Subject: Handling arms for our sorting centres, framework tender

We run the national parcel network and need a floor-mounted six-axis industrial robot arm to lift parcels from a belt into roll cages. The framework covers 1,500 arms a year.

Parcel and gripper together weigh 10 kg, centred up to 60 mm ahead of the tool face and 50 mm off its axis. Reach is 1.45 m from the centre of the foot to the wrist. Stations stand all round the arm, with no blind sector, and the forearm must pass over the top from front to back without the foot turning. We need 160 deg/s at the three main joints and 350 deg/s at the wrist, with less than 2 mm of lost motion at the parcel. The wrist and the last 150 mm of forearm must enter a 160 mm square opening.

The plinth is 720 by 540 mm, with three M16 bolts on a 490 mm circle, one straight ahead. Our hoists lift 320 kg. Grippers fit ISO 9409-1-40-4-M6 and need six 24 V signal lines at the elbow. Our cabinets hold six 230 V servo drives, 6 A each.

The halls are dusty, are wiped down wet and reach 40 °C, so we ask for IP54. Shifts total 16 hours a day. Cages snag loose cables, so none may hang along the arm. After a year without mains the arm must still know where it stands. With the drives off, staff must be able to free any joint by hand.

Arms have stood idle here for months, waiting for one supplier's special reducer. The reductions must be repairable with parts that your works can make. We understand that it is a foundry and gear shop, and that it cannot grind gear teeth.

# The design

**What 10 kg asks at full stretch**

The load's centre lies 125 mm ahead of the wrist centre, 65 of it being the flange, and 50 mm off the axis. That is a lever of 135 mm, so the wrist's first two joints hold 98.1 N × 0.135 m = 13.2 N m. The last joint holds 98.1 × 0.05 = 4.9 N m. At the shoulder the payload alone asks 98.1 × 1.425 = 140 N m. With the arm's own weight I estimate 500 N m, so most of the shoulder's work is carrying the arm itself.

**Links that pass over the top**

The shoulder stands 150 mm ahead of the foot's axis, the lower arm is 700 mm and the forearm 600 mm: 1,450 mm in all. One alternative keeps the elbow motor at the shoulder and works the forearm through a parallelogram. It unloads the arm, but its links fall into line within half a turn, and the forearm could not pass from front to back. I put the motor at the elbow and the lower arm to one side. The elbow then turns 310°, from 65° below level in front to 65° below level behind when the lower arm is upright.

Base, frame and their gear covers are ductile iron, since the shoulder does not have to lift them. Lower arm, elbow housing, nose and wrist fork are A356 aluminium, at well under half the density. The forearm tube is ductile iron, with its key seat and M50 nut thread cut straight into it.

**Reductions the works can repair**

A bought cycloidal or strain-wave reducer is compact and has little play, but brings back the sole supplier. I use spur stages cut in the works, on catalogue bearings. Axes 1 and 2 share one train: 12:162 at module 1, then 13:133 at module 2, which makes 138:1.

Plain teeth have about 0.08 module of backlash. In the last stage that is 0.16 mm at 133 mm radius, or 1.9 mm at a parcel 1,575 mm out, which uses up the whole allowance. So the last stages of axes 1 to 4 have wedge teeth, whose flanks lean by 1° (1.5° on axis 4). Pushing the pinion endwise closes the gap. On axes 1 to 3 a spring does this. At peak torque the teeth push back with 1,367 N m / 0.133 m × tan 1° = 179 N. The spring, squeezed 17.5 mm at 11.3 N/mm, gives 197 N. Axis 4 is set by shims.

Wheels and pinions are 16MnCr5, hobbed or milled, case-hardened and lapped, so no flank needs grinding.

**Drives against loads**

- Axis 1 carries no weight, only inertia. I estimate 90 kg m² stretched, with the motor's rotor, so the 1,367 N m peak reaches 180 deg/s in 90 × 3.14 / 1,367 = 0.21 s.
- Axis 2 needs about 500 N m and has 5 × 138.12 × 0.9 = 622.
- Axis 3 needs about 120 N m, of which 71 is payload, and has 2.4 × 88.7 × 0.9 = 192.
- Axis 4 needs 13.2 N m. Its shaft bearings limit it to 40.
- Axis 5 needs 13.2 N m, or 98.1 × 0.175 = 17.2 when the drive of axis 6 pushes back on it, and has 1.27 × 18.24 × 0.85 = 20.
- Axis 6 needs 4.9 N m. Its mitre gears limit it to 8.

At 180 deg/s the large motors run at 4,140 rpm, where 1.5 kW is only 3.5 N m. Full torque at full speed is therefore for short moves, and motor heating needs a sum over a parcel cycle, then a test.

Axis 1 runs on two tapered roller bearings 109.5 mm apart. They face each other, so their forces meet the axle only about 75 mm apart, and a tilting moment of 1.5 kN m puts about 20 kN on each.

**A wrist without motors**

Motors beside the wrist would save the long shafts. But two of them weigh 3.1 kg, and moving them 0.5 m forward costs the elbow 15 N m. Their cables would also have to cross axis 4, which turns 400°. I keep them in the elbow housing. Belts of 20:80 and 16:64 turn a 10 mm shaft inside a 17 mm tube, and 31:32 spur pairs and 12:53 bevel pairs finish the reduction. The wrist is 130 mm wide and 111 mm high. The price is coupling: turning axis 4 or 5 also turns the joints after it, and the controller must correct for that.

**A full turn that still has a stop**

A fixed 22 mm post and a 16 mm lug at 200 mm radius would block 38 / 200 rad, or 11°. Instead the post tilts 15° either way in a slot. The lug pushes it over and stops one degree past the half turn. Rubber dampers catch axes 2, 3 and 5.

**Castings and their cores**

At 1,500 a year the housings are sand castings. Cores form the closed oil rooms and cable ways, which a solid die core could not leave. The shape pays with draft and milled seats. Axles are turned from hollow 42CrMo4 bar and ground at bearings and seals. The base's flat covers and the brackets are laser-cut sheet, and gaskets are die-cut nitrile.

Bearing rings in aluminium would loosen as it warms, so the seats of the main ones are cut tight. The 110 mm cup at the elbow starts 0.08 mm tight and loses about 0.044 mm over 40 K.

**One trunk through three hollow axles**

The trunk is 18 mm thick, and 14.5 mm beyond the frame. It passes bores of 82, 70 and 42 mm. It is clamped untwisted at mid-range, so it twists 180°, 120° and 155° each way. Eight user lines end at a socket on the elbow. Only the leads of motors 1 and 2 run outside, clear of the arm: motor 2's clipped to the frame, motor 1's only tied together.

**When the power is off**

Motors, bearings, seals, belts and sockets are bought. Each motor has a resolver and a 24 V brake. A board in the base counts turns on a 3.6 Ah battery. At 0.25 mA that is 14,400 hours, or 20 months. Six buttons on the base cover each release one brake, using the cabinet's 24 V or, in a power cut, that of a battery unit beside it. Each sits in a 14 mm well, where only a fingertip reaches it.

**Assembly and service**

The base takes its electronics and the trunk, and its cover closes. The frame, with both main gearboxes and motors, is lowered on and bolted from below. The upper arm is built with its gears, shafts and wrist, and joined to the lower arm, which bolts to the shoulder axle. The trunk is drawn through and plugged, then covers and oil follow. Motors 1 and 2 come off from outside with four screws each, once their leads are unplugged inside the frame, their gland plates are off and, for motor 2, the oil is drained. The other four sit under one cover with eight screws; motors 3 and 4 need their oil drained too. Each brake leaves with its motor, so the arm must hang from a hoist before motor 2 or 3 comes off, and the gripper must be taken off before motor 4, 5 or 6. The base cover comes off with axis 1 turned aside.

**Check against the brief**

- Payload: met on rated torque at every joint in free air. What motors 3 to 6 lose in their closed housing must be worked out; axis 5 has only 20 N m for 17.2. Sprung teeth bear up to 1,500 MPa at rated torque, about the endurance limit of case-hardened steel. Tooth stress at peak torque and life at 16 hours a day are to be worked out, then tested.
- Reach: met, 1,450 mm.
- All-round stations and passing over the top: met, ±180° and 310°. Axis 2 may pass 120° only while axis 1 is within 95° of straight ahead.
- Speed: met by gearing, 180 deg/s or more at the main joints and 385 or more at the wrist. Heating is to be tested.
- Lost motion: the nominal play of all joints adds up to about 1.2 mm. To be tested, because unground wheels keep some pitch error and the arm also flexes.
- Opening: met for going in, 130 by 111 mm. Rolling sweeps a 161 mm circle, so axis 4 cannot turn freely while the wrist is in the opening.
- Plinth: met in size, the foot covers 649 by 484 mm and takes the three M16 bolts. It reaches 371 mm behind their centre, where a centred plinth has 360, so the buyer must say where they lie.
- Hoist: met on estimate. The target mass is 250 kg and the pieces add up to about 275. The frame has a lifting eye.
- Tool face: met in hole pattern, diameters and depth. The centring recess is 6.5 mm deep, because a gripper with a full-length spigot would not seat in one of 4 mm. A cone behind the plate backs it. The flange hangs on one M8 screw and a 12 mm pressed pilot, and a break there would drop the parcel. If the parcel is caught sideways 0.5 m from the foot's axis, axis 1 at peak torque pushes with 1,367 / 0.5 = 2,734 N. The joint lies 92 mm behind the load's centre and takes 252 N m. The screw breaks at 44.7 kN, which over the 9.5 mm to the shoulder's edge makes 424 N m. An M6 would break at 233. The screw is tightened to 20 N m, about half of what it could take, to spare the bearing rings that it clamps. A collision at full speed hits harder, so flange and spindle are to be tested for it.
- Signal lines: met, eight.
- Drives: met for continuous current, 5.5 A at most. Peak torque draws about 12 A for up to a second, which the cabinets' drives have yet to be tested for. We must ask the buyer if they allow it, and if they accept positions by RS-422.
- IP54 and 40 °C: to be tested. Milled bearing seats may scatter by more than their fits allow and need gauging.
- No loose cable on the arm: met. Beside the frame, up to 360 mm of motor 1's leads is free for a cage to catch, and needs a clip that isn't in the model yet.
- Position memory: met at rest by calculation, 20 months. At 20 readings a second the board loses count above 10 motor turns a second, or 26 deg/s at axes 1 and 2, so it must read faster while joints are freed in a power cut.
- Freeing joints: met, in a power cut too. Someone pinned would otherwise stay pinned until the mains return, so each arm comes with a 24 V battery unit and charger, in an IP54 box of its own beside the cabinet, which keeps up the buttons' line but has yet to be drawn. Its 1.2 Ah would hold the largest brake open for 1.2 / 0.6 = 2 hours. Staff test it once a year. Axes 2 and 3 drop under the arm's weight once released, so the arm must be propped or slung before their buttons are pressed. Axes 4 to 6 can let the gripper drop, so hold it.
- Repairable reductions, no gear grinding: met for gears, shafts and pulleys. Bearings, seals and the two belts are catalogue parts.
- 1,500 a year: the processes suit it. Output is to be proved.

The axis 1 stop is steel on iron. It holds the drive's peak torque: 1,367 / 0.2 = 6,835 N, 50 mm above the slot, puts 327 MPa on the pin. But a run into it at full speed brings 90 × 3.14² / 2 = 444 J and would bend the pin, so a buffer must be added, then tested. Dampers 2, 3 and 5 still need the same sum.

design.py (build123d, millimetres) builds the pieces and their assembly, and ends with product, the parts list, where each made piece names the folder of its shop programs. Its other words: bodies: what moves as one, the first standing still; joins: how the copies of a body hold; joints: a tree, each at 0 in the pose drawn; stops: copies that meet at the end of a range; couples: gears, screws, belts and cables; followers: pushed along until they touch; order: each copy with the way it comes from, and how far; show: about six seconds of the product at work; stands: false if it is held, hung or bolted down; mounted: what a wall, door or bench holds; pushed: stays until it is moved on; yearly: how many are made in a year; spec: the ratings, loads, sizes and flows of such a product; drives: what moves each axis; tools: tool points with their payload; harnesses: wires and cables with their ends, holds and runs, cut to length. Part 1 of 4:

FILE: design.py
"""Each link is drawn with x forward, y to the robot's left and z up. The robot faces the product's -y."""
import math
from collections import namedtuple
from functools import cache

from build123d import *


# ---------------------------------------------------------------- Notation
# An outline is a row of circles (u, v, radius), anticlockwise, joined by tangents; a negative radius is a hollow.
# A turned profile starts at a height; each step is (diameter, up to) or, for a cone, (diameter, diameter, up to).
# A hole's steps are (diameter, depth); "clear" is cut away above its mouth; "fits" are the diameters held to H7, each with a lead-in.
# The flanks of a wedge tooth lean by "wedge" degrees, toward each other along +z. At its thick end it is "stout" thicker than its shift
# makes it, and its tip is "stub" modules short. "play" is the backlash of a pair in modules, half of it off each gear's teeth.
Profile = namedtuple("Profile", "start outside inside edge", defaults=((), 0.5))
Holes = namedtuple("Holes", "name places steps thread fits clear blind", defaults=(0, (), 0, False))
Gear = namedtuple("Gear", "module teeth shift wedge stout stub play", defaults=(0, 0, 0, 0, 0.08))
Bevel = namedtuple("Bevel", "module teeth mate width shift", defaults=(0,))
Key = namedtuple("Key", "width length shaft at")
Belt = namedtuple("Belt", "small large width at motor")
Motor = namedtuple("Motor", "flange plate body cap length pilot pitch hole shaft stub socket")
FLIP = Rot(180, 0, 0)
PITCH = {3: 0.5, 4: 0.7, 5: 0.8, 6: 1, 8: 1.25, 10: 1.5, 12: 1.5, 16: 1.5}  # M12 and M16 are fine: glands and oil plugs


def level(z):
    return Plane.XY.offset(z)


def side(y):
    """Seen from the robot's right: u is x, v is z, and the normal is -y."""
    return Plane.XZ.offset(-y)


def across(x):
    return Plane.YZ.offset(x)


def spots(plane, points=((0, 0),), flip=False):
    return [plane.location * Pos(u, v) * (FLIP if flip else Pos()) for u, v in points]


def polar(radius, angle, centre=(0, 0)):
    return centre[0] + radius * math.cos(math.radians(angle)), centre[1] + radius * math.sin(math.radians(angle))


def ring_of(diameter, count, first=0, centre=(0, 0)):
    return [polar(diameter / 2, first + 360 * k / count, centre) for k in range(count)]


def corners(du, dv, centre=(0, 0)):
    return [(centre[0] + i * du / 2, centre[1] + j * dv / 2) for i, j in ((1, -1), (1, 1), (-1, 1), (-1, -1))]


def oblong(u0, u1, v0, v1, r):
    return [(u1 - r, v0 + r, r), (u1 - r, v1 - r, r), (u0 + r, v1 - r, r), (u0 + r, v0 + r, r)]


def panel(size, radius):
    return oblong(-size[0] / 2, size[0] / 2, -size[1] / 2, size[1] / 2, radius)


def shifted(points, by):
    return [(u + by[0], v + by[1], *rest) for u, v, *rest in points]


def tapped(name, places, size, depth, through=False):
    """A blind thread is drilled three pitches deeper."""
    steps = [(size, depth)] if through else [(size, depth), (size - PITCH[size], depth + 3 * PITCH[size])]
    return Holes(name, places, steps, thread=size, blind=not through)


def dowelled(places, size, depth, through=False):
    steps = [(size, depth)] if through else [(size, depth), (size - 0.2, depth + 1)]
    return Holes("dowel holes", places, steps, fits=(size,), blind=not through)


def tip(gear):
    return round(gear.module * (gear.teeth + 2 + 2 * gear.shift - 2 * gear.stub), 3)


def centres(a, b):
    return a.module * (a.teeth + b.teeth) / 2


def wedge_pair(module, pinion_teeth, wheel_teeth, span, lean):
    """A pinion and a wheel that touch on both flanks when the pinion's thick end stands span above the wheel's."""
    (pinion_shift, wheel_shift), stout = WEDGE_SHIFTS, WEDGE_STOUT * module
    both = 2 * span * math.tan(math.radians(lean)) - 2 * module * (pinion_shift + wheel_shift) * math.tan(math.radians(20))
    return Gear(module, pinion_teeth, pinion_shift, -lean, stout, WEDGE_STUB, 0), Gear(module, wheel_teeth, wheel_shift, lean, both - stout, WEDGE_STUB, 0)


def pulley_size(teeth):
    return round(teeth * BELT_PITCH / math.pi - 2 * BELT_CORD, 1)


# ---------------------------------------------------------------- Axes
SHOULDER = (150, 486.5)
LOWER_ARM, FOREARM, FLANGE_FACE = 700, 600, 65
POSE = {1: 0, 2: -59, 3: 60, 4: 0, 5: 0, 6: 0}
RANGE = {1: (-180, 180), 2: (-90, 150), 3: (-245, 65), 4: (-200, 200), 5: (-115, 115), 6: (-400, 400)}  # axis 2 passes 120 only while axis 1 is within 95
SPEED = {1: 180, 2: 180, 3: 185, 4: 385, 5: 400, 6: 460}
PAYLOAD = 10
DRAFT = math.tan(math.radians(1.5))
PRESS, SHANK, SLIP, SPIGOT = 0.03, 0.016, 0.04, 0.1  # on the shaft's diameter; SHANK up to 10 across, and deep-frozen into a motor's shaft; SPIGOT at an axle's bolted end
K5, P6, N7 = 0.01, 0.045, 0.01  # under the inner ring of a small bearing and of a tapered roller bearing, and round an outer ring that nothing else holds
WARM_FIT = {30: 0.02, 58: 0.03, 78: 0.04, 80: 0.06, 90: 0.045, 110: 0.08}  # off the aluminium seats of axes 3 to 5, which are warmed to take their rings and still grip them at 60 C
LEAD_IN, LEAD_ANGLE = 0.6, 30  # on the radius of a bore's mouth
SHEET, PLATE, SHIM = 3, 5, 1  # a shim behind the cup in each gear cover is picked in steps of 0.05 to preload the tapered roller bearings
GASKET, GASKET_FREE = 1, 1.2  # as squeezed, and as cut

# ---------------------------------------------------------------- Gear trains
# The last stages of axes 1 to 4 have wedge teeth: each millimetre that the pinion moves endwise closes 0.035 of play, on axis 4 0.05. On axes 1 to 3
# a spring moves it until there is none, on axis 4 shims do. Motors 1 to 4 are slid into mesh before their screws are tightened; bevel gears are shimmed.
# The wrist's spur pairs stand on fixed centres: their play takes 0.11 of growth, run-out and centre error together.
# Wheels are quenched in a press, matched to their pinions by size over balls, and lapped with them; their flanks are not ground
WEDGE, ROLL_WEDGE, WEDGE_SHIFTS, WEDGE_STOUT, WEDGE_STUB = 1, 1.5, (0.7, -0.3), 0.4, 0.35
BEVEL_PLAY, MESH_ROOM = 0.04, 0.3  # in modules, and off the spigot of each motor
# The last stages of axes 1 to 3 bear 1060 to 1140 MPa from rated torque, and under 1500 with their springs' preload.
MAIN_PINION, MAIN_WHEEL, (MAIN_SHAFT, MAIN_OUTPUT) = Gear(1, 12, 0.4), Gear(1, 162, -0.4), wedge_pair(2, 13, 133, 47, WEDGE)
ARM_PINION = Gear(0.8, 12, 0.4)
ELBOW_WHEEL, (ELBOW_SHAFT, ELBOW_OUTPUT) = Gear(0.8, 132, -0.4), wedge_pair(1.25, 15, 121, 30, WEDGE)
ROLL_WHEEL, (ROLL_SHAFT, ROLL_OUTPUT) = Gear(0.8, 84, -0.4), wedge_pair(1.25, 12, 88, -16, -ROLL_WEDGE)
WRIST_DRIVER, WRIST_WHEEL = Gear(1, 31), Gear(1, 32)
CROWN, CROWN_PINION, MITRE = Bevel(1.5, 53, 12, 8, -0.3), Bevel(1.5, 12, 53, 8, 0.3), Bevel(1.75, 16, 16, 6.5)
BEVEL_ADDENDUM, BEVEL_DEDENDUM = 0.8, 1.0  # stub teeth
IDLER_1 = polar(centres(MAIN_SHAFT, MAIN_OUTPUT), 158)
MOTOR_1 = polar(centres(MAIN_PINION, MAIN_WHEEL), -113.5, IDLER_1)
IDLER_2 = polar(centres(MAIN_SHAFT, MAIN_OUTPUT), -74, SHOULDER)
MOTOR_2 = polar(centres(MAIN_PINION, MAIN_WHEEL), -65, IDLER_2)
IDLER_3 = polar(centres(ELBOW_SHAFT, ELBOW_OUTPUT), 180)
MOTOR_3 = polar(centres(ARM_PINION, ELBOW_WHEEL), -90, IDLER_3)
IDLER_4 = polar(centres(ROLL_SHAFT, ROLL_OUTPUT), -90)
MOTOR_4 = polar(centres(ARM_PINION, ROLL_WHEEL), -35, IDLER_4)
MOTOR_5, MOTOR_6 = (70, 18), (9, 53)
LARGE_MOTOR = Motor(112, 12, 146, 78, 192, 80, 92, 9, 24, 41, 10)
MOTOR_BOXES, MOTOR_GLAND = [(70, 108), (64, 175)], -58  # power and resolver boxes: reach and height
MEDIUM_MOTOR = Motor(80, 8, 135, 66, 165, 50, 64, 6.6, 20, 22, 8)
SMALL_MOTOR = Motor(60, 7, 88, 52, 112, 40, 49, 5.5, 14, 22, 8)
# A pinion or pulley butts on the end of its motor's shaft. A spring pin crosses both, deep in the socket, where the shank no longer bends
CROSS_PIN, SHANK_LENGTH, PIN_DEPTH = 3, {10: 26, 8: 20}, {10: 19, 8: 14}  # by the socket's diameter

# Bore, outside, width and grams
BEARINGS = {"32928": (140, 190, 32, 2550), "32924": (120, 165, 29, 1800), "32922": (110, 150, 25, 1250), "32916": (80, 110, 20, 560),
            "32911": (55, 80, 17, 280), "NU204": (20, 47, 14, 110), "NA4901": (12, 24, 13, 26), "71814": (70, 90, 10, 130), "71812": (60, 78, 10, 100),
            "71809": (45, 58, 7, 40), "71903": (17, 30, 7, 18), "6903": (17, 30, 7, 18), "6902": (15, 28, 7, 16),
            "6003": (17, 35, 10, 39), "6900": (10, 22, 6, 10), "6000": (10, 26, 8, 19), "6200": (10, 30, 9, 32)}
THRUST_BEARINGS = {"F6-14M": (6, 14, 5, 4), "F4-10M": (4, 10, 4, 2)}
SHIM_RINGS = {10: (14, 0.5), 15: (19, 0.5), 17: (21, 0.5), 18: (21.9, 1), 45: (49, 0.5), 60: (65, 1)}  # bore: outside, thickness; picked in steps of 0.01
LIP_SEALS = {f"Lip seal {bore}x{outside}": (bore, outside, width) for bore, outside, width in (
    (135, 170, 12), (115, 150, 12), (105, 130, 12), (84, 94, 5), (75, 100, 7), (75, 90, 8), (50, 72, 7), (45, 58, 7), (20, 30, 4), (17, 25, 3), (10, 17, 3))}
POWER_CABLE, SIGNAL_CABLE, LEAD_PAIR, TRUNK, ARM_BUNDLE = 7, 4.5, 11.5, 18, 14.5

# Axes 1 and 2 share one stack of heights; along axis 2, y is the height less STACK_2.
# The seals run on lands 5 smaller than the bearings' seats, so the cones pass over them freely
STACK_2 = 295
AXLE_1 = Profile(124, [(135 - SPIGOT, 132), (135, 154), (140 + P6, 187), (154, 214), (170, 226), (120 - SLIP, 268), (110 + P6, 293), (105, 309)], [(82, 309)], 1)
AXLE_2 = Profile(155, [(115 - SPIGOT, 165), (115, 182), (120 + P6, 212), (133, 214), (170, 226), (120 - SLIP, 268), (110 + P6, 293), (105, 309)], [(70, 309)], 1)
WHEEL_WEB = 235
OUTPUT_WHEEL = Profile(197, [(tip(MAIN_OUTPUT), 241)], [(236, 226), (120, WHEEL_WEB), (236, 241)], 1)
INTERMEDIATE_SHAFT = Profile(173, [(20 + K5, 187), (22, 195), (tip(MAIN_SHAFT), 244), (22 + PRESS, 264), (20 + K5, 279)], [(0, 234.5), (10, 279)])
INTERMEDIATE_WHEEL = Profile(244, [(44, 246), (tip(MAIN_WHEEL), 259), (44, 262)], [(22, 262)])
MOTOR_PINION = Profile(-59, [(tip(MAIN_PINION), -LARGE_MOTOR.stub), (10 + SHANK, SHANK_LENGTH[10] - LARGE_MOTOR.stub)])
AXLE_3 = Profile(-124, [(75 - SPIGOT, -116), (75, -104.5), (80 + P6, -84), (88, -82), (104, -75), (62 - SLIP, -49), (55 + P6, -32), (50, -23)], [(42, -23)], 0.8)
OUTPUT_WHEEL_3 = Profile(-91, [(tip(ELBOW_OUTPUT), -63)], [(130, -75), (62, -71), (130, -63)], 0.8)
INTERMEDIATE_SHAFT_3 = Profile(-106, [(12 + K5, -93), (15, -91), (tip(ELBOW_SHAFT), -61), (15 + PRESS, -49), (12 + K5, -36)], [(0, -75), (6.5, -36)])
INTERMEDIATE_WHEEL_3 = Profile(-61, [(tip(ELBOW_WHEEL), -52), (28, -51)], [(15, -51)])
ARM_MOTOR_PINION = Profile(-36, [(tip(ARM_PINION), -SMALL_MOTOR.stub), (8 + SHANK, SHANK_LENGTH[8] - SMALL_MOTOR.stub)])
INTERMEDIATE_SHAFT_4 = Profile(117, [(10 + K5, 123), (12 + PRESS, 137), (16, 145), (12, 160), (tip(ROLL_SHAFT), 178), (12, 180), (10 + K5, 186)])
INTERMEDIATE_WHEEL_4 = Profile(124, [(tip(ROLL_WHEEL), 134), (22, 137)], [(12, 137)])
WHEEL_4_SEAT = 183  # the tube's shoulder; a shim between the wheel and the rear bearing preloads the forearm's pair by 0.015
OUTPUT_WHEEL_4 = Profile(162, [(tip(ROLL_OUTPUT), 176), (72, 181), (65, WHEEL_4_SEAT)], [(55, WHEEL_4_SEAT)])
# Each key backs a press fit.
MAIN_KEY, ELBOW_KEY, ROLL_KEY, TUBE_KEY = Key(6, 14, 22, 254), Key(4, 10, 15, -55.5), Key(4, 10, 12, 130.5), Key(8, 18, 55, 173)
CROWN_KEY, WRIST_KEY = {5: Key(8, 18, 30, 36.5), 6: Key(5, 12, 17, 41)}, Key(3, 10, 10, 107)
AXLE_1_BOLTS, AXLE_2_BOLTS, AXLE_3_BOLTS = ring_of(112, 12, 15), ring_of(96, 12, 15), ring_of(59, 12, 15)
WHEEL_BOLTS, WHEEL_3_BOLTS = ring_of(150, 10), ring_of(91, 12)
AXLE_1_HOLES = [tapped("base screws", spots(level(AXLE_1.start), AXLE_1_BOLTS, True), 10, 21), tapped("wheel screws", spots(level(226), WHEEL_BOLTS), 8, 13)]
AXLE_2_HOLES = [tapped("arm screws", spots(level(AXLE_2.start), AXLE_2_BOLTS, True), 10, 22), tapped("wheel screws", spots(level(226), WHEEL_BOLTS), 8, 12, True)]
AXLE_3_HOLES = [tapped("arm screws", spots(level(AXLE_3.start), AXLE_3_BOLTS, True), 8, 17), tapped("wheel screws", spots(level(-75), WHEEL_3_BOLTS), 6, 7, True)]
OUTPUT_WHEEL_HOLES = [Holes("wheel screws", spots(level(WHEEL_WEB), WHEEL_BOLTS), [(9, 9)])]
OUTPUT_WHEEL_3_HOLES = [Holes("wheel screws", spots(level(-71), WHEEL_3_BOLTS), [(6.6, 4)])]
# A spring stands in the bore of its shaft and bears on a thrust ball bearing, which also stops the shaft after END_FLOAT
Spring = namedtuple("Spring", "outer wire free coils thrust shaft")
MAIN_SPRING = Spring(9.6, 1.8, 63.5, 20, "F6-14M", INTERMEDIATE_SHAFT)  # 197 N; the wedge pushes back 179 at peak torque
ELBOW_SPRING = Spring(6.1, 1.2, 56.5, 26, "F4-10M", INTERMEDIATE_SHAFT_3)  # 110 N against 97
END_FLOAT = 1.5

DAMPER_SLEEVES = {2: (8.2, 10, 3), 3: (6.2, 8, 2), 5: (4.2, 5, 3)}  # bore, outside and length: each damper's screw bears on one
DAMPER_WALL = 5  # dampers 2 and 3 are caps on cast horns, which take the blow

# ---------------------------------------------------------------- Base
BASE_HALF, BASE_REAR, BASE_TOP, WING_TOP, BOX_TOP, BASE_LEAN = 242, -370, 96, 128, 147, 1 / 16
BASE_FRONT = [(8, 0, BASE_HALF), (-190, BASE_HALF - 20, 20), (-190, 20 - BASE_HALF, 20)]
BASE_WINGS = oblong(BASE_REAR, -156, -BASE_HALF, BASE_HALF, 18)
BASE_BOX = oblong(BASE_REAR - 1, -152, -186, 186, 14)
WING_SLOPE = [(-266, 130), (-380, 130), (-380, 24), (-356, 26), (-354, 36)]
BASE_CONE = [(0, 85), (200, 85), (200, 90), (150, 97), (112, 108), (86, 127), (84, 132), (0, 132)]
BASE_VAULT = [(90, -1), (229, -1), (223, 79), (150, 86), (93, 99)]  # under the cone
BASE_RIBS, BASE_RIB = (0, 60, -60), 14
FLOOR_BOLTS, FLOOR_SEAT = ring_of(490, 3), 40  # three M16
# The lug under gear cover 1 tips the stop pin against either end of its slot, a degree beyond the range of axis 1.
STOP_PIN_AT, STOP_BOSS_TOP, STOP_PIN_SIZE = (200, 0), 107, 22
STOP_PIVOT, STOP_TILT, STOP_FLOOR = 70, 15, 54
STOP_PIN = Profile(STOP_PIVOT - 12, [(STOP_PIN_SIZE, 168)], edge=1)
STOP_PIN_HOLES = [Holes("pivot", spots(across(STOP_PIN_SIZE / 2), [(0, STOP_PIVOT)]), [(8, STOP_PIN_SIZE)])]
STOP_REACH = (STOP_BOSS_TOP - STOP_PIVOT) * math.tan(math.radians(STOP_TILT)) + STOP_PIN_SIZE / 2 / math.cos(math.radians(STOP_TILT))
STOP_SLOT = [(STOP_PIN_AT[0], s * (STOP_REACH - 11.2), 11.2) for s in (-1, 1)]
STOP_LUG, STOP_LUG_FOOT = shifted(panel((36, 16), 3), (-STOP_PIN_AT[0], 0)), 157
SYNC_MARK_AT, WING_HOLES = (-156, 160), [(-240, -205), (-190, -205)]
SLOPE = Plane((-305, 0, BOX_TOP), x_dir=(0, -1, 0), z_dir=(-1, 0, 1))  # the connector face, from its upper edge
SLOPE = Plane(SLOPE.location * Pos(0, -45))
LID = Plane((-231, 0, BOX_TOP), x_dir=(0, -1, 0), z_dir=(0, 0, 1))
LID_SIZE, LID_WINDOW, PANEL_SIZE, PANEL_WINDOW = (356, 144), (316, 108), (350, 84), (306, 54)
LID_SCREWS = [*corners(338, 124), *corners(170, 126), (0, 63), (0, -63)]
PANEL_SCREWS = [*corners(328, 56), *corners(198, 69), *corners(66, 69)]
POWER_SOCKET_AT, SIGNAL_SOCKET_AT, USER_SOCKET_AT = (-65, 0), (55, 0), (115, 0)
POWER_CUTOUT, POWER_SCREWS = (113, 36), corners(130, 32)  # heavy-duty housing, size 24 B
ROUND_CUTOUT, ROUND_SCREWS = 22.5, corners(25, 25)  # round flange socket, shell size 14
BOTTOM_SCREWS = ring_of(172, 4, 45)
SHELF = Plane((-231, 0, 25), x_dir=(0, -1, 0), z_dir=(0, 0, 1))  # the board plate's seat
SHELF_SIZE, SHELF_SCREWS = (290, 102), [(-132, 0), (132, 0)]
BOARD_SIZE, BOARD_AT, BOARD_THICK, BOARD_POST = (200, 62), (0, -19), 1.6, 12
BOARD_SCREWS = [*corners(190, 52), (0, 26), (0, -26)]
BASE_CLAMP_AT, EARTH_AT, BATTERY_AT = (-20, 40), (-110, 36), (92, 33)
BRAKE_BOARD_SIZE, BRAKE_BOARD_AT, BRAKE_BOARD_SCREWS = (130, 50), (85, -26), [*corners(120, 40), (0, 20), (0, -20)]
BUTTONS = [(16 * k - 40, 13) for k in range(6)]
LID_BUTTONS = shifted([(-u, -v) for u, v in BUTTONS], BRAKE_BOARD_AT)  # along the lid's rear edge, outside the turntable's sweep; that of axis 1 is outermost
# Each button lies 4 deep in a well of the guard, where only a fingertip reaches it
GUARD_SIZE, GUARD_WELL, GUARD_SCREWS = (116, 20, 8), 14, [(-52, 0), (52, 0)]
GUARD_AT = BRAKE_BOARD_AT[0], LID_BUTTONS[0][1]
GUARD_HOLES = [Holes("wells", spots(level(GUARD_SIZE[2]), [(u, 0) for u, _ in BUTTONS]), [(GUARD_WELL, GUARD_SIZE[2])]),
               Holes("screws", spots(level(GUARD_SIZE[2]), GUARD_SCREWS), [(4.5, GUARD_SIZE[2])])]
BASE_COVER_HOLES = [tapped("guard screws", spots(level(SHEET), shifted(GUARD_SCREWS, GUARD_AT)), 4, SHEET, True)]
BOARD_SOCKETS = {"J1": (72, -14), "J2": (80, 20), "J3": (-88, 15), "J4": (-84, -16)}  # pin 1 of each
BRAKE_AMPS = {1: 0.6, 2: 0.6, 3: 0.4, 4: 0.3, 5: 0.3, 6: 0.3}
CLAMP_RISE = 25
CLAMP_POST = Profile(-CLAMP_RISE, [(14, 0)], [(6.6, 0)])
BUTTON_HEIGHT, BATTERY_SCREWS, CLAMP_EYE = 5.2, [(-36, 0), (36, 0)], (20, 15)
SYNC_PLUG_AT = (5, 220)
CLINCH = {4: (5.4, 7.9, 2), 6: (8.7, 11, 4)}  # self-clinching nuts: hole, body and height
CONNECTOR_PLATE_HOLES = [tapped("round socket screws", spots(level(SHEET), shifted(ROUND_SCREWS, SIGNAL_SOCKET_AT) + shifted(ROUND_SCREWS, USER_SOCKET_AT)), 3, SHEET, True)]
BASE_HOLES = [
    Holes("floor bolts", spots(level(0), FLOOR_BOLTS, True), [(18.5, FLOOR_SEAT + 2)]),
    Holes("floor bolt seats", spots(level(FLOOR_SEAT), FLOOR_BOLTS), [(38, 0)], clear=3),
    Holes("guide sleeves", spots(level(0), FLOOR_BOLTS[1:], True), [(35, 10)], fits=(35,)),
    Holes("axle pilot", spots(level(132)), [(135, 8), (82, 32)], fits=(135,)),
    Holes("screw seat", spots(level(100), flip=True), [(136, 0)], clear=3),
    Holes("axle screws", spots(level(AXLE_1.start), AXLE_1_BOLTS), [(11, 27)]),
    Holes("plate recess", spots(level(0), flip=True), [(192, 7)]),
    tapped("plate screws", spots(level(7), BOTTOM_SCREWS, True), 6, 12),
    Holes("stop pivot", spots(across(STOP_PIN_AT[0] + 23), [(0, STOP_PIVOT)]), [(8, 44)], blind=True),
    tapped("wing holes", spots(level(WING_TOP), WING_HOLES), 5, 6),
    tapped("calibration plug", spots(level(BASE_TOP + 2), [SYNC_PLUG_AT]), 16, 13),
    tapped("cover screws", spots(LID, LID_SCREWS), 6, 10),
    tapped("panel screws", spots(SLOPE, PANEL_SCREWS), 6, 10),
    tapped("shelf screws", spots(SHELF, SHELF_SCREWS), 6, 12)]

# ---------------------------------------------------------------- Frame
FRAME_FOOT, FRAME_DECK, FRAME_RIGHT, FRAME_LEFT, FRAME_PARTING, CHAMBER_FLOOR = 187, 303, -100, 90, -39, 310
TURNTABLE = [(0, 0, 160), (93, FRAME_PARTING, 68), (0, 0, 160), (*IDLER_1, 108), (-176, 66, 70), (-150, FRAME_PARTING, 100), (-178, -56, 70)]
GEAR_CASE = [(*SHOULDER, 163), (*IDLER_2, 121)]
MOTOR_STEP = oblong(-245, 140, 240, 300, 10)
CHAMBER = [(*SHOULDER, 91), (-62, 379, 33), (-80, 315, 15), (140, 315, 15), (185, 352, -30)]
CHAMBER_REAR = [(52, 485, 24), (-62, 379, 32), (-80, 270, 14), (62, 270, 14)]
LIFTING_EYE, EYE_AT = [(0, 596, 38), (30, 500, 30), (90, 612, 30)], (0, 596)
COVER_1_SCREWS = [*[polar(149, a) for a in (-105, -75, -45, -15, 15, 45, 75)], (-55, 150), (-135, 152), (-208, 117), (-236, 50), (-238, -20), (-222, -95), (-135, -125)]
COVER_1_DOWELS = [polar(149, 60), (-90, -134)]
COVER_2_SCREWS = [*[polar(150, a, SHOULDER) for a in (0, 38, 73, 107, 141, 211)], (77, 326), *[polar(106, a, IDLER_2) for a in (237, 279, 335)], (298, 394)]
COLLAR_2, COVER_2_DOWELS = 93, [polar(150, 25, SHOULDER), polar(106, 212, IDLER_2)]
OIL_PLUGS_2 = [polar(111, 12, SHOULDER), polar(92, 308, IDLER_2)]
DRAIN_1 = (-150, -70)  # under the motor
# Axis 1 is filled to 34 under the filler's face, where the rollers of its upper bearings dip in. Cored slots join the air under the motor
# and over the bearings with the filler, whose plug is a breather
FILLER_1, FILLER_1_FACE = polar(132, 151), 306
VENT_1 = [(*polar(75, 151), 7), (*FILLER_1, 7)]
AIR_ROOM_1 = [oblong(-112, -86, -70, 28, 8), oblong(-145, -100, -50, 0, 8), [(-99, 18, 9), (-88, 46, 9)]]
OIL_PLUG_1, CLIP_ANGLES, CLIP_EYE = (-5, 222), (24, -60), (20, -4.5)
CLIP_PLACES = [Rot(0, 0, angle) * Pos(150, 0, 173) * FLIP for angle in CLIP_ANGLES]
DAMPER_2_AT, DAMPER_2_SEAT, HORN_2 = (96, 384), -122, 35
DAMPER_2 = [(126, 362, 6), (114, 387, 6), (92, 403, 6), (52, 403, 6), (100, 398, 34)]
STOP_PAD, STOP_PAD_HOLES = [(0, 462, 10), (50, 470, 10), (50, 503, 10), (0, 511, 10)], corners(34, 26, (20, SHOULDER[1]))
CABLE_COVER_SCREWS = [*[polar(78, a, SHOULDER) for a in (-45, 45, 131)], (25, 481), (-50, 415), (-78, 316), (58, 313), (142, 366)]
CABLE_COVER_BOSSES, CABLE_COVER_FACE = [(192, 515), (100, 515), (146, 432)], 105
GLAND_PLATES, GLAND_PLATE, GLAND_TURN, GLAND_FACE = [(-32, 386), (5, 331)], 60, 34, -104
GLANDS, GLAND_SCREWS = [polar(11, 155), polar(11, -25)], corners(46, 46)
GLAND_PLACES = [p * Rot(0, 0, GLAND_TURN) for p in spots(side(GLAND_FACE), GLAND_PLATES)]
GLAND_PLATE_HOLES = [tapped("glands", spots(level(PLATE), GLANDS), 12, PLATE, True)]
CLAMP_PLATE_SEAT, CLAMP_PLATE_SCREWS, FRAME_CLAMPS = 28, [(85, 345), (115, 375)], [(28, 378, 158), (72, 428, 132)]  # clamp screws and the way to their eyes
CLAMP_PLATE = [(85, 345, 11), (115, 375, 11), (60, 447, 11), (6, 386, 11)]
CLAMP_NUTS = [at[:2] for at in FRAME_CLAMPS]
FRAME_HOLES = [
    Holes("axle 1 seat", spots(level(264), flip=True), [(150, 29), (140, 31), (130, 43), (109, 46)], fits=(150, 130)),
    Holes("idler 1 seat", spots(level(264), [IDLER_1], True), [(47 - N7, 14), (34, 18), (14 - N7, 21.5)], fits=(47 - N7, 14 - N7)),
    tapped("cover 1 screws", spots(level(FRAME_FOOT), COVER_1_SCREWS, True), 8, 19),
    Holes("dowel and knock-out holes", spots(level(FRAME_FOOT), COVER_1_DOWELS, True), [(8, 10), (7.8, 80)], fits=(8,)),
    Holes("axle 2 seat", spots(side(264 - STACK_2), [SHOULDER]), [(150, 29), (130, 43), (109, 46)], fits=(150, 130)),
    Holes("idler 2 seat", spots(side(264 - STACK_2), [IDLER_2]), [(47 - N7, 14), (34, 18), (14 - N7, 21.5)], fits=(47 - N7, 14 - N7)),
    tapped("cover 2 screws", spots(side(FRAME_RIGHT), COVER_2_SCREWS), 10, 23),
    dowelled(spots(side(FRAME_RIGHT), COVER_2_DOWELS), 8, 10),
    Holes("cable windows", GLAND_PLACES, [(42, 23)]),
    tapped("gland plate screws", [p * Pos(*s) for p in GLAND_PLACES for s in GLAND_SCREWS], 5, 9),
    Holes("motor 1 pilot", spots(level(FRAME_DECK), [MOTOR_1]), [(88, 2.4), (80, 20)], fits=(80,)),
    tapped("motor 1 screws", spots(level(FRAME_DECK), corners(92, 92, MOTOR_1)), 8, 15),
    Holes("motor 2 pilot", spots(side(FRAME_DECK - STACK_2), [MOTOR_2], True), [(88, 2.4), (80, 24)], fits=(80,)),
    tapped("motor 2 screws", spots(side(FRAME_DECK - STACK_2), corners(92, 92, MOTOR_2), True), 8, 15),
    tapped("cable cover screws", spots(side(FRAME_LEFT), CABLE_COVER_SCREWS, True), 6, 14),
    tapped("clamp plate screws", spots(side(CLAMP_PLATE_SEAT), CLAMP_PLATE_SCREWS, True), 6, 12),
    tapped("oil plug", spots(side(170), [OIL_PLUG_1], True), 16, 33, True),
    Holes("filler face", spots(level(FILLER_1_FACE), [FILLER_1]), [(22, 0)], clear=3),
    tapped("filler", spots(level(FILLER_1_FACE), [FILLER_1]), 12, 11, True),
    Holes("lifting eye", spots(side(-20), [EYE_AT], True), [(44, 24)])]
GEAR_COVER_1_HOLES = [
    Holes("axle seat", spots(level(FRAME_FOOT)), [(190, 32 + SHIM), (170, 45), (139, 48)], fits=(190, 170)),
    Holes("idler seat", spots(level(FRAME_FOOT), [IDLER_1]), [(47 - N7, 14), (34, 16)], fits=(47 - N7,)),
    dowelled(spots(level(FRAME_FOOT), COVER_1_DOWELS), 8, 14, True),
    tapped("lead clip screws", CLIP_PLACES, 6, 14, True),
    Holes("drain face", spots(level(175), [DRAIN_1], True), [(22, 0)], clear=3),
    tapped("drain", spots(level(175), [DRAIN_1], True), 12, 12, True),
    Holes("V-ring recess", spots(level(135), flip=True), [(180, 4)]),
    dowelled(spots(level(164), [SYNC_MARK_AT], True), 6, 8)._replace(name="zero pin"),
    Holes("screw seats", spots(level(179), COVER_1_SCREWS, True), [(26, 0)], clear=6),
    Holes("screws", spots(level(FRAME_FOOT), COVER_1_SCREWS), [(9, 14)])]
GEAR_COVER_2_HOLES = [
    Holes("axle seat", spots(side(-83), [SHOULDER], True), [(165, 29 + SHIM), (150, 42), (119, 45)], fits=(165, 150)),
    Holes("idler seat", spots(side(FRAME_RIGHT), [IDLER_2], True), [(47 - N7, 22), (34, 24)], fits=(47 - N7,)),
    dowelled(spots(side(FRAME_RIGHT), COVER_2_DOWELS, True), 8, 20, True),
    Holes("screw seats", spots(side(-110), COVER_2_SCREWS), [(34, 0)], clear=12),
    Holes("screws", spots(side(FRAME_RIGHT), COVER_2_SCREWS, True), [(11, 22)]),
    Holes("plug faces", spots(side(-114), OIL_PLUGS_2), [(32, 0)], clear=10),
    tapped("oil plugs", spots(side(-114), OIL_PLUGS_2), 16, 14, True),
    tapped("damper screw", spots(side(DAMPER_2_SEAT - HORN_2), [DAMPER_2_AT]), 8, 15),
    tapped("extra stop", spots(side(-124), STOP_PAD_HOLES), 8, 12)]
CABLE_COVER_HOLES = [
    Holes("screws", spots(side(99), CABLE_COVER_SCREWS, True), [(15, 0), (6.6, 8)], clear=7),
    Holes("equipment holes", spots(side(CABLE_COVER_FACE + 5), CABLE_COVER_BOSSES, True), [(7, 13)], blind=True)]

# ---------------------------------------------------------------- Lower arm, from axis 2 upward
ARM_PARTING, ARM_WALL = -182, 9
ARM_ROWS = [(0, 75, -237, -150), (140, 70, -238, -149), (280, 64, -235, -146), (420, 58, -224, -141), (560, 52, -213, -134), (LOWER_ARM, 47, -209, -128)]  # z, half width, outer and inner y
SHOULDER_HUB, ELBOW_HUB = (79, -131, -246), (66, -117, -219)  # radius, joint face, cap face
V_RING_SEATS = [((0, 0), 144, -137), ((0, LOWER_ARM), 116, -123)]  # centre, diameter, shoulder
SHOULDER_WALL, ELBOW_WALL, CAP = -158, -139, 120
ARM_BOSSES = [(x, z) for z in (275, 400) for x in (-36, 36)]
ARM_PADS = [(-38, 235), (38, 235), (-28, 470), (28, 470)]
CORE_PLUG_AT, TIE_BRIDGE = (0, 345), (-207, 5, 44)  # the harness is tied to a bridge behind the plug: y, radius, span
ARM_EARTH = spots(side(-208), [(17, CORE_PLUG_AT[1])], True)[0]  # reached through the plug's hole
CALIBRATION_SEAT = Plane((57, -172, 568), x_dir=(0, 0, 1), z_dir=(1, 0, 0))
# The lug of gear cover 3 meets damper 3 two degrees beyond each end of the range
DAMPER_3_SEAT, DAMPER_3, HORN_3 = Plane((0, -130, LOWER_ARM - 100), x_dir=(0, 0, 1), z_dir=(0, 1, 0)), panel((36, 26), 7), 11
LOWER_ARM_HOLES = [
    Holes("shoulder cap", spots(side(SHOULDER_HUB[2])), [(CAP, 12), (CAP - 3, SHOULDER_WALL - SHOULDER_HUB[2])], fits=(CAP,)),
    Holes("elbow cap", spots(side(ELBOW_HUB[2]), [(0, LOWER_ARM)]), [(CAP, 12), (90, ELBOW_WALL - ELBOW_HUB[2])], fits=(CAP,)),
    Holes("axle 2 pilot", spots(side(SHOULDER_HUB[1]), flip=True), [(115, 9), (70, 27)], fits=(115,)),
    Holes("axle 3 pilot", spots(side(ELBOW_HUB[1]), [(0, LOWER_ARM)], True), [(75, 7), (42, 22)], fits=(75,)),
    Holes("axle 2 screws", spots(side(AXLE_2.start - STACK_2), AXLE_2_BOLTS, True), [(11, 18)]),
    Holes("axle 3 screws", [Pos(0, 0, LOWER_ARM) * p for p in spots(side(AXLE_3.start), AXLE_3_BOLTS, True)], [(9, 15)]),
    Holes("core plug", spots(side(-141), [CORE_PLUG_AT], True), [(62, 9), (56, 18)], fits=(62,)),
    Holes("earth face", [ARM_EARTH], [(20, 0)], clear=3),
    tapped("earth screw", [ARM_EARTH], 6, 13),
    tapped("damper screw", spots(DAMPER_3_SEAT.offset(HORN_3)), 6, 11.5),
    tapped("cover screw", spots(CALIBRATION_SEAT), 6, 15, True)]

# ---------------------------------------------------------------- Arm housing, from axis 3 forward
ELBOW_SIDE = [(116, -105, 30), (124, 56, 22), (-50, -293, 400), (-122, 84, 20), (-35, 0, 140), (-95, -110, 25)]
ELBOW_FACE = [(108, -98, 22), (110, 36, 20), (14, -338, 400), (-52, 38, 20), (64, -25, 140), (-48, -98, 22)]
ELBOW_RIGHT, ELBOW_CREASE, ELBOW_LEFT, BULGE_FACE, ELBOW_SKIN = -70, 70, 108, 152, 6
BULGE = [(-52, -104, 17), (-52, -20, 17), (-154, -19, 16), (-60, -14, 110), (-97, -98, 26)]
SPLIT_ANGLE = 20
SPLIT = Plane(Pos(0, 26, 0) * Rot(0, 0, SPLIT_ANGLE) * Plane((0, 0, 0), x_dir=(-1, 0, 0), z_dir=(0, 1, 0)).location)  # u runs rearward
SPLIT_SCREWS = [(-143, 52), (-145, -30), (-139, -119), (5, -127), (100, -126), (178, 12), (120, 97.5), (-10, 95.5)]
SPLIT_RIM = [(102, -109, 25), (52, 0, 133), (130, 83, 20), (53, -294, 400), (-130, 54, 22), (-122, -103, 30)]
GEAR_CASE_3, GEAR_FACE_3, MOTOR_3_SEAT = [(0, 0, 96), (*IDLER_3, 78)], -80, -27
COVER_3_SCREWS = [*[polar(88, a) for a in (62, 105, -62, -105)], *[polar(68, a, IDLER_3) for a in (82, 108, 180, -108)]]
COVER_3_DOWELS = [polar(88, 45), polar(68, 200, IDLER_3)]
OIL_PLUGS_3, COVER_3_SEAT, PLUG_3_SEAT = [(-120, 30), (-120, -30)], -97, -102
STOP_LUG_3, STOP_LUG_3_END = [(107, -24.5, 7), (107, 24.5, 7), (85, 15, 7), (85, -15, 7)], -127
EQUIPMENT_BOSS, EQUIPMENT_FACE = (-128, 84), -74
NOSE_FACE, NOSE_END, WRIST_FACE, BULKHEAD = 180, 313, 472, 100
NECK = [(0, -66, 39), (57, -36, 12), (57, 36, 12), (26, 62, 11), (0, 44, 30), (-26, 62, 11), (-57, 36, 12), (-57, -36, 12)]
NOSE_SCREWS = [(s * y, z) for s in (1, -1) for y, z in ((21, -87), (57, -36), (57, 36), (26, 62))]
NOSE_DOWELS, OIL_PLUG_4, FILLER_4 = [(63.5, 0), (-63.5, 0)], (0, -86), spots(level(72), [(162, 0)])
POSTS, MOTOR_PLATE_AT = [(18, -44), (50, -30), (48, 58)], 40
MOTOR_PLATE = [(*POSTS[0], 9), (52, -30, 9), (94, -7, 8), (94, 43, 8), (34, 78, 8), (-15, 78, 8), (-15, 28, 8), (-13, -10, 6)]
MOTOR_POST = Profile(MOTOR_PLATE_AT + PLATE, [(12, BULKHEAD)], [(6.6, BULKHEAD)])
HOUSING_BOSSES = [(78, 36), (18, 36), (48, -18)]
USER_PAD, USER_PAD_AT, AIR_PLUG_AT = SPLIT.offset(107), (82, 42), (116, 28)
TIE_BRACKET_AT, IDLER_4_BOSS = (-62, 19), 122
O_RING_CHAMFER = 45.3  # it squeezes the O-ring of motor 4 by 18%
RIM_GROOVE_3 = (71, 16, -93)  # for the rim of the output wheel: radius, width and floor
# The shim of axis 3 preloads its bearings by 0.15 when cold, of which the aluminium gives back 0.11 at 60 C.
ARM_HOUSING_HOLES = [
    Holes("axle seat", spots(side(-49)), [(80 - WARM_FIT[80], 17), (72, 25), (54, 27)], fits=(80 - WARM_FIT[80], 72)),
    Holes("idler 3 seat", spots(side(-49), [IDLER_3]), [(24 - N7, 13), (18, 16), (10 - N7, 18.5)], fits=(24 - N7, 10 - N7)),
    tapped("gear cover screws", spots(side(GEAR_FACE_3), COVER_3_SCREWS), 6, 14.5),
    dowelled(spots(side(GEAR_FACE_3), COVER_3_DOWELS), 6, 8),
    Holes("motor 3 pilot", spots(side(MOTOR_3_SEAT), [MOTOR_3], True), [(55.4, 1.6), (50, 6), (24, 38)], fits=(50,)),
    tapped("motor 3 screws", spots(side(MOTOR_3_SEAT), corners(64, 64, MOTOR_3), True), 6, 14),
    tapped("tie bracket screw", spots(side(MOTOR_3_SEAT), [TIE_BRACKET_AT], True), 6, 14),
    Holes("tube seal", spots(across(120)), [(58, 8), (48, 18)], fits=(58,)),
    Holes("idler 4 seat", spots(across(IDLER_4_BOSS), [IDLER_4]), [(22, 6)], fits=(22,)),
    tapped("nose screws", spots(across(NOSE_FACE), NOSE_SCREWS), 8, 18),
    dowelled(spots(across(NOSE_FACE), NOSE_DOWELS), 6, 8),
    Holes("filler face", FILLER_4, [(19, 0)], clear=4),
    tapped("filler", FILLER_4, 12, 15, True),
    tapped("equipment hole", spots(side(EQUIPMENT_FACE), [EQUIPMENT_BOSS]), 8, 16),
    tapped("cover screws", spots(SPLIT, SPLIT_SCREWS), 6, 13)]
BULKHEAD_HOLES = [
    Holes("motor 4 pilot", spots(across(BULKHEAD), [MOTOR_4], True), [(40, 20)], fits=(40,)),
    tapped("motor 4 screws", spots(across(BULKHEAD), corners(49, 49, MOTOR_4), True), 5, 10.5),
    tapped("post screws", spots(across(BULKHEAD), POSTS, True), 6, 12)]
HOUSING_COVER_HOLES = [
    Holes("screw wells", spots(SPLIT.offset(9), SPLIT_SCREWS), [(18, 0)], clear=125),
    Holes("screws", spots(SPLIT.offset(GASKET), SPLIT_SCREWS, True), [(6.6, 8)]),
    tapped("equipment holes", spots(side(ELBOW_LEFT + 5), HOUSING_BOSSES, True), 8, 10, True),
    Holes("user socket", spots(USER_PAD, [USER_PAD_AT]), [(ROUND_CUTOUT, 22)]),
    tapped("socket screws", spots(USER_PAD, [(USER_PAD_AT[0] + u, USER_PAD_AT[1] + v) for u, v in ROUND_SCREWS]), 3, 6),
    tapped("air port", spots(USER_PAD, [AIR_PLUG_AT]), 12, 22, True)]
GEAR_COVER_3_HOLES = [
    Holes("axle seat", spots(side(GEAR_FACE_3), flip=True), [(130, 4), (110 - WARM_FIT[110], 24 + SHIM), (100, 32), (79, 34)], fits=(110 - WARM_FIT[110], 100)),
    Holes("idler seat", spots(side(GEAR_FACE_3), [IDLER_3], True), [(28, 13), (24 - N7, 26), (18, 26 + END_FLOAT)], fits=(24 - N7,)),
    dowelled(spots(side(GEAR_FACE_3), COVER_3_DOWELS, True), 6, 8),
    Holes("screws", spots(side(COVER_3_SEAT), COVER_3_SCREWS), [(25, 0), (6.6, GEAR_FACE_3 - COVER_3_SEAT)], clear=14),
    Holes("plug faces", spots(side(PLUG_3_SEAT), OIL_PLUGS_3), [(24, 0)], clear=6),
    tapped("oil plugs", spots(side(PLUG_3_SEAT), OIL_PLUGS_3), 12, GEAR_FACE_3 - PLUG_3_SEAT, True)]
NOSE_HOLES = [
    Holes("rear seat", spots(across(NOSE_FACE), flip=True), [(78 - WARM_FIT[78], 14), (70, 22)], fits=(78 - WARM_FIT[78],)),
    Holes("idler seat", spots(across(NOSE_FACE), [IDLER_4], True), [(22, 7), (16, 8)], fits=(22,)),
    dowelled(spots(across(NOSE_FACE), NOSE_DOWELS, True), 6, 8),
    Holes("front seat", spots(across(NOSE_END)), [(90 - WARM_FIT[90], 19), (82, 28)], fits=(90 - WARM_FIT[90],)),
    Holes("screw seats", spots(across(194), NOSE_SCREWS), [(16, 0)], clear=36),
    Holes("screws", spots(across(NOSE_FACE), NOSE_SCREWS, True), [(9, 14)]),
    Holes("plug face", spots(across(198), [OIL_PLUG_4]), [(19, 0)], clear=24),
    tapped("oil plug", spots(across(198), [OIL_PLUG_4]), 12, 18, True)]

# ---------------------------------------------------------------- Forearm and wrist drive, along x
FOREARM_TUBE = Profile(104, [(45, 150), (50, 163), (55 + P6, WHEEL_4_SEAT), (60 + K5, 200), (60 + K5, 66, 290), (70 + K5, 304), (75, 314), (106, 96, 430), (96, 110, 452), (110, WRIST_FACE)],
                       [(30, 111), (26, 195), (26, 46, 225), (46, 52, 322), (52, 90, 326), (90, 84, 425), (84, 66, 445), (66, 460), (72, WRIST_FACE)], 0.8)
NUT_THREAD = (50, 1.5, 150, 160)  # M50 x 1.5 for a lock nut of size KM 10
NUT_RELIEF = (47.6, 160, 163)
BEARING_PLATE, PLATE_GROOVE = Profile(460, [(72 - SLIP, 474)], [(18, 462), (25, 466), (30, 474)]), (68.7, 464, 466.7)
OUTER_SHAFT, INNER_SHAFT = Profile(84, [(17, 482.5)], [(12, 482.5)]), Profile(53, [(10, 506)])
BELT_PITCH, BELT_CORD, BELT_THICK, GROOVE, GROOVE_DEPTH = 3, 0.38, 1.2, 2, 1.2  # GT3 3MGT
BELTS = {5: Belt(20, 80, 15, 76, MOTOR_5), 6: Belt(16, 64, 9, 63.5, MOTOR_6)}  # good for 3.2 and 1.3 N m at the motor
SHAFT_END = MOTOR_PLATE_AT + SMALL_MOTOR.stub
MOTOR_PULLEY = {5: Profile(SHAFT_END - SHANK_LENGTH[8], [(8 + SHANK, SHAFT_END), (14, 74), (22, 94)], edge=0.3),
                6: Profile(SHAFT_END - SHANK_LENGTH[8], [(8 + SHANK, SHAFT_END), (18, 75)], edge=0.3)}
# A shaft pulley's hub is a clamp: slit along the shaft, cut half free of the teeth, and drawn shut by an M5 screw.
CLAMP_FIT, SLIT, SAW_CUT, CLAMP_SEAT = 0.02, 2.5, 1, 7
SHAFT_PULLEY = {5: Profile(BELTS[5].at, [(pulley_size(BELTS[5].large), 92), (42, 103), (21, 104)], [(22 - N7, 82), (17 + CLAMP_FIT, 104)], 0.3),
                6: Profile(INNER_SHAFT.start, [(36, BELTS[6].at), (pulley_size(BELTS[6].large), 73.5), (13.5, BELTS[5].at)], [(10 + CLAMP_FIT, BELTS[5].at)], 0.3)}
HUB_CLAMP = {5: (92, 104, 13.5), 6: (BELTS[6].at, INNER_SHAFT.start, 10.5)}  # the hub's root and free end, and the screw's distance from the axis
SET_SCREW_AT = {5: (97.5, 8.5, 21), 6: (58.5, 5, 18)}  # along the shaft, radius of the shaft, radius of the hub
DOG, DOG_LENGTH, DOG_THREAD = 3.5, 2.5, 7.5  # the set screw's dog point stands in a cross hole of the shaft: it places the pulley and backs the clamp
DRIVE_GEAR = {5: Profile(473, [(21, 475), (tip(WRIST_DRIVER), 484), (23, 485.5)], [(17 - PRESS, 485.5)], 0.3), 6: Profile(486, [(tip(WRIST_DRIVER), 494), (13.5, 500)], [(10 - PRESS, 500)])}

# ---------------------------------------------------------------- Wrist, from its centre
FORK_REAR, EAR, FORK_GAP, FORK_RIGHT, FORK_LEFT, PINION_OFFSET = WRIST_FACE - FOREARM, 52, 30, -57, 60, centres(WRIST_DRIVER, WRIST_WHEEL)
FORK_ROWS = [(-116, 54.5, 54.5, 54.5, 53), (-95, 54.5, 55, 51, 44), (-74, 55, 56, 45, 30), (-53, 55, 56, 41, 20), (-20, 55, 56, 40, 16)]  # x, right, left, half height, corner
WRIST_SCREWS, WRIST_DOWEL, WRIST_SCREW_SEAT = [(28, 35), (-28, 35), (0, -45)], (0, 45), -110
SCREW_POCKETS = [(oblong(-110, -68, 17, 62, 4.5), 27, 56), (oblong(-110, -68, -62, -17, 4.5), 27, 56), (oblong(-110, -45, -11, 11, 4.5), -37, -56)]  # outline, floor, mouth
GEAR_POCKET, GEAR_FLOOR = [(PINION_OFFSET, 0, 18.5), (0, 5, 21), (-PINION_OFFSET, 0, 18.5), (0, -5, 21)], -100
RETAINER_SCREWS = [(14, 15), (-14, -15)]
WRIST_PLUGS = spots(level(SCREW_POCKETS[0][1]), [(-78, PINION_OFFSET), (-78, -PINION_OFFSET)])  # filler and vent
SIDE_COVER_TAIL, SIDE_COVER_SEAT = oblong(-62, -20, -39, 39, 7), FORK_RIGHT - 4
SIDE_COVER_SCREWS = [*(polar(48, s * angle) for s in (1, -1) for angle in (25, 58, 122)), *((-55, z) for z in (-32, 0, 32))]
# The drum runs in two angular contact bearings, one in the closed ear and one in a carrier in the open ear, which the side cover presses home.
# A shim on the drum's hub preloads them by 0.04. Each ear has a lip seal, put in from the gap; a thin sleeve leads the drum through them
DRUM, EAR_BORE, EAR_FLOOR, DRUM_SEAL = 84, 85, 49, LIP_SEALS["Lip seal 84x94"]
SEAL_SEATS = [Holes("seal seat", spots(side(s * FORK_GAP / 2), flip=s < 0), [DRUM_SEAL[1:]], fits=DRUM_SEAL[1:2]) for s in (1, -1)]
BEARING_CARRIER = Profile(21.5, [(EAR_BORE + P6, EAR_FLOOR)], [(58 - WARM_FIT[58], 29), (53, 34), (81, EAR_FLOOR)])
CARRIER_NOTCH, NOTCH_FLOOR = oblong(-50, -30.7, -12, 12, 4.5), 43.5  # for the pinion of axis 6

FORK_HOLES = [
    Holes("drum bore", spots(side(FORK_RIGHT)), [(d, EAR_FLOOR + depth - FORK_RIGHT) for d, depth in ((EAR_BORE, 0), (30 - WARM_FIT[30], 7), (24, 8))], fits=(EAR_BORE, 30 - WARM_FIT[30])),
    tapped("side cover screws", spots(side(FORK_RIGHT), SIDE_COVER_SCREWS), 4, 7.2),
    Holes("spigot", spots(across(FORK_REAR), flip=True), [(72, 2.5)], fits=(72,)),
    Holes("pinion seats", spots(across(GEAR_FLOOR), [(PINION_OFFSET, 0), (-PINION_OFFSET, 0)], True), [(26, 50), (22, 62)], fits=(26,)),
    Holes("shaft seat", spots(across(GEAR_FLOOR), flip=True), [(22, 6), (16, 8)], fits=(22,)),
    tapped("retainer screws", spots(across(GEAR_FLOOR), RETAINER_SCREWS, True), 4, 9),
    Holes("wrist screws", spots(across(FORK_REAR), WRIST_SCREWS, True), [(9, 18)]),
    dowelled(spots(across(FORK_REAR), [WRIST_DOWEL], True), 6, 8),
    tapped("oil plugs", WRIST_PLUGS, 12, 16, True),
    tapped("damper screw", spots(across(-EAR)), 4, 9)]
TUBE_HOLES = [tapped("wrist screws", spots(level(WRIST_FACE), WRIST_SCREWS), 8, 14), Holes("dowel hole", spots(level(WRIST_FACE), [WRIST_DOWEL]), [(6, 8)], fits=(6,), blind=True)]
SIDE_COVER_HOLES = [Holes("bearing seat", spots(side(-EAR_FLOOR), flip=True), [(28, 7), (22, 9)], fits=(28,)),
                    Holes("screws", spots(side(SIDE_COVER_SEAT), SIDE_COVER_SCREWS), [(10, 0), (4.5, FORK_RIGHT - SIDE_COVER_SEAT)], clear=4)]
TILT_HOUSING = Profile(-30, [(45 + K5, -21.5), (49, -20.5), (DRUM, 20.5), (38, 26), (30 + PRESS, 47), (21, 48.5), (17 + K5, 56)], [(35, -20), (31, -8), (0, 56)])
TILT_HOLES = [Holes("rear seat", spots(across(-37.5), flip=True), [(31.5, 0), (30, 61.5), (26, 63.5)], fits=(30,), clear=5),
              Holes("front seat", spots(across(37.5)), [(31.5, 0), (30, 11.5)], fits=(30,), clear=5)]
# Bevel gears are measured from the apex of their cones.
CROWN_HUB = {5: Profile(-5.5, [(46, 15.5)], [(30, 15.5)]), 6: Profile(-1, [(21, 0), (30, 15.5), (21, 17)], [(17 + K5 - PRESS, 17)], 0.3)}
CROWN_BACK, CROWN_DISH, CROWN_GROOVE = 15.5, 10, {5: 8, 6: 12}  # the floor and the width of the groove inside the teeth
PINION_STEM = Profile(42, [(13, 49.5), (10 + K5, 100), (10 - SLIP, 125)])
CROSS_STEM, SPINDLE_STEM = Profile(16.5, [(21, 19.5), (17 + K5, 48), (15 + K5, 56)]), Profile(16.5, [(17 + K5, 32.5)])
CROSS_HOLES = [tapped("draw bolt", spots(level(56)), 6, 9)]  # by which the crown wheel is drawn on
SPINDLE_TAIL, SPINDLE_NECK = Profile(-32, [(10 + K5, -23)]), 13  # it runs on through the drum to a third bearing, 57 behind the first
BEVEL_LAND = 29.4  # the mitre gears' tips are turned down to pass the drum's bores
SPINDLE_HOLES = [Holes("flange pilot", spots(level(32.5)), [(12, 8)], fits=(12,)), tapped("flange screw", spots(level(24.5)), 8, 11)]
PINION_SPACER, SPINDLE_SPACER = Profile(58, [(14, 92)], [(10.2, 92)], 0.3), Profile(24, [(21, 26)], [(17.1, 26)], 0)
WRIST_SPUR = {5: Profile(100.5, [(21, 117), (tip(WRIST_WHEEL), 125)], [(10 - SLIP - SHANK, 125)]),
              6: Profile(100.5, [(21, 106), (tip(WRIST_WHEEL), 114)], [(10 - SLIP - SHANK, 114)])}
# Tool face to ISO 9409-1-40-4-M6. A cone backs the centring recess and passes inside the tool screws
TOOL_FLANGE = Profile(25, [(12 + PRESS, 33), (20, 42), (28, 53), (28, 33, 57), (50, FLANGE_FACE)], [(8.4, 50), (15, 58.5), (25, FLANGE_FACE)])
TOOL_HOLES = [tapped("tool screws", spots(level(FLANGE_FACE), ring_of(40, 4, 45)), 6, 8, True), dowelled(spots(level(FLANGE_FACE), [(0, 20)]), 6, 8, True)]


# ---------------------------------------------------------------- Features
def rim(circles, grow=0):
    """The wire round an outline, grown outward."""
    circles = [(u, v, r + grow) for u, v, r in circles]
    if len(circles) == 1:
        return Wire.make_circle(circles[0][2], Plane(circles[0][:2]))
    pairs = list(zip(circles, circles[1:] + circles[:1]))
    normals = [math.degrees(math.atan2(b[1] - a[1], b[0] - a[0]) - math.acos((a[2] - b[2]) / math.dist(a[:2], b[:2]))) for a, b in pairs]
    edges = []
    for (a, b), before, after in zip(pairs, normals[-1:] + normals, normals):
        sweep = (after - before) % 360 if a[2] > 0 else -((before - after) % 360)
        edges.append(Edge.make_three_point_arc(*(polar(a[2], before + sweep * t, a) for t in (0, 0.5, 1))))
        edges.append(Edge.make_line(polar(a[2], after, a), polar(b[2], after, b)))
    return Wire(edges)


def mound(plane, outline, *levels):
    """A cast body through levels (height, growth, edge radius, another outline); the last two may be left off."""
    with BuildPart() as body:
        add(Solid.make_loft([plane(row[0]).location * rim(row[3] if len(row) > 3 else outline, row[1]) for row in levels], ruled=True))
        for height, _, radius, *_ in (row for row in levels if len(row) > 2 and row[2]):
            fillet([e for e in body.edges() if all(abs(plane(height).to_local_coords(e @ t).Z) < 1e-4 for t in (0, 0.5))], radius)
    return body.part.solid()


def drafted(plane, outline, foot, top, radius=0, grow=0):
    return mound(plane, outline, (foot, grow), (top, grow - abs(top - foot) * DRAFT, radius))


def parted(outline, right, parting, left, radii=(0, 0), grow=0):
    """A body along y with draft both ways from the parting."""
    return mound(side, outline, (right, grow - (parting - right) * DRAFT, radii[0]), (parting, grow), (left, grow - (left - parting) * DRAFT, radii[1]))


def prism(plane, outline, foot, top, grow=0):
    return Solid.extrude(Face(plane(foot).location * rim(outline, grow)), plane(top).origin - plane(foot).origin)


def spun(points):
    """A section (radius, height) revolved about z."""
    points = [p for p, q in zip(points, points[1:] + points[:1]) if math.dist(p, q) > 1e-6]
    return Solid.revolve(Face(Wire.make_polygon([(r, 0, z) for r, z in points])), 360, Axis.Z)


def flank(start, steps):
    points = []
    for *diameters, end in steps:
        points += [p for p in ((diameters[0] / 2, start), (diameters[-1] / 2, end)) if p not in points[-1:]]
        start = end
    return points


def contour(profile, sharp=None):
    """The section of a turned piece, with a lead-in on each square outer corner but those at the diameter sharp."""
    loop = flank(profile.start, profile.outside) + flank(profile.start, profile.inside or [(0, profile.outside[-1][-1])])[::-1]
    points = []
    for a, b, c in zip(loop[-1:] + loop, loop, loop[1:] + loop[:1]):
        into, away = Vector(*b) - Vector(*a), Vector(*c) - Vector(*b)
        edge = min(profile.edge, 0.4 * into.length, 0.4 * away.length)
        if b[0] and 2 * b[0] != sharp and edge > 0.15 and into.normalized().cross(away.normalized()).Z > 0.95:
            points += [tuple(Vector(*b) + way.normalized() * edge)[:2] for way in (-into, away)]
        else:
            points.append(b)
    return points


def turned(profile, grooves=()):
    add(spun(contour(profile)))
    for root, start, end in grooves:
        cut(spun([(root / 2, start), (root / 2 + 2, start), (root / 2 + 2, end), (root / 2, end)]))


def cut(*solids):
    add(list(solids), mode=Mode.SUBTRACT)


def lead_ins(holes):
    """The width of the chamfer at the mouth of each step; a dowel has its own."""
    sizes = [math.inf, *(diameter for diameter, _ in holes.steps)]
    return [min(LEAD_IN, (above - size) / 2) if size in holes.fits and size > 8 else 0 for above, size in zip(sizes, sizes[1:])]


def hole_shape(holes):
    points, top = [(0, holes.clear)], holes.clear
    for (diameter, depth), lead in zip(holes.steps, lead_ins(holes)):
        points += [(diameter / 2 + lead, top), (diameter / 2, top - lead / math.tan(math.radians(LEAD_ANGLE))), (diameter / 2, -depth)]
        top = -depth
    return spun(points + [(0, top - holes.blind * diameter / 2 * math.tan(math.radians(20)))])


def drill(*table):
    if table:
        cut(*(place * shape for holes in table for shape in [hole_shape(holes)] for place in holes.places))


def gap_side(gear, radius):
    """The point at that radius on the involute side of a tooth gap that lies on +x."""
    pressure = math.radians(20)
    roll = math.acos(min(1, gear.module * gear.teeth / 2 * math.cos(pressure) / radius))
    half_tooth = (math.pi / 2 + 2 * gear.shift * math.tan(pressure) + gear.stout / gear.module - gear.play / 2) / gear.teeth + math.tan(pressure) - pressure - math.tan(roll) + roll
    return polar(radius, 180 / gear.teeth - math.degrees(half_tooth))
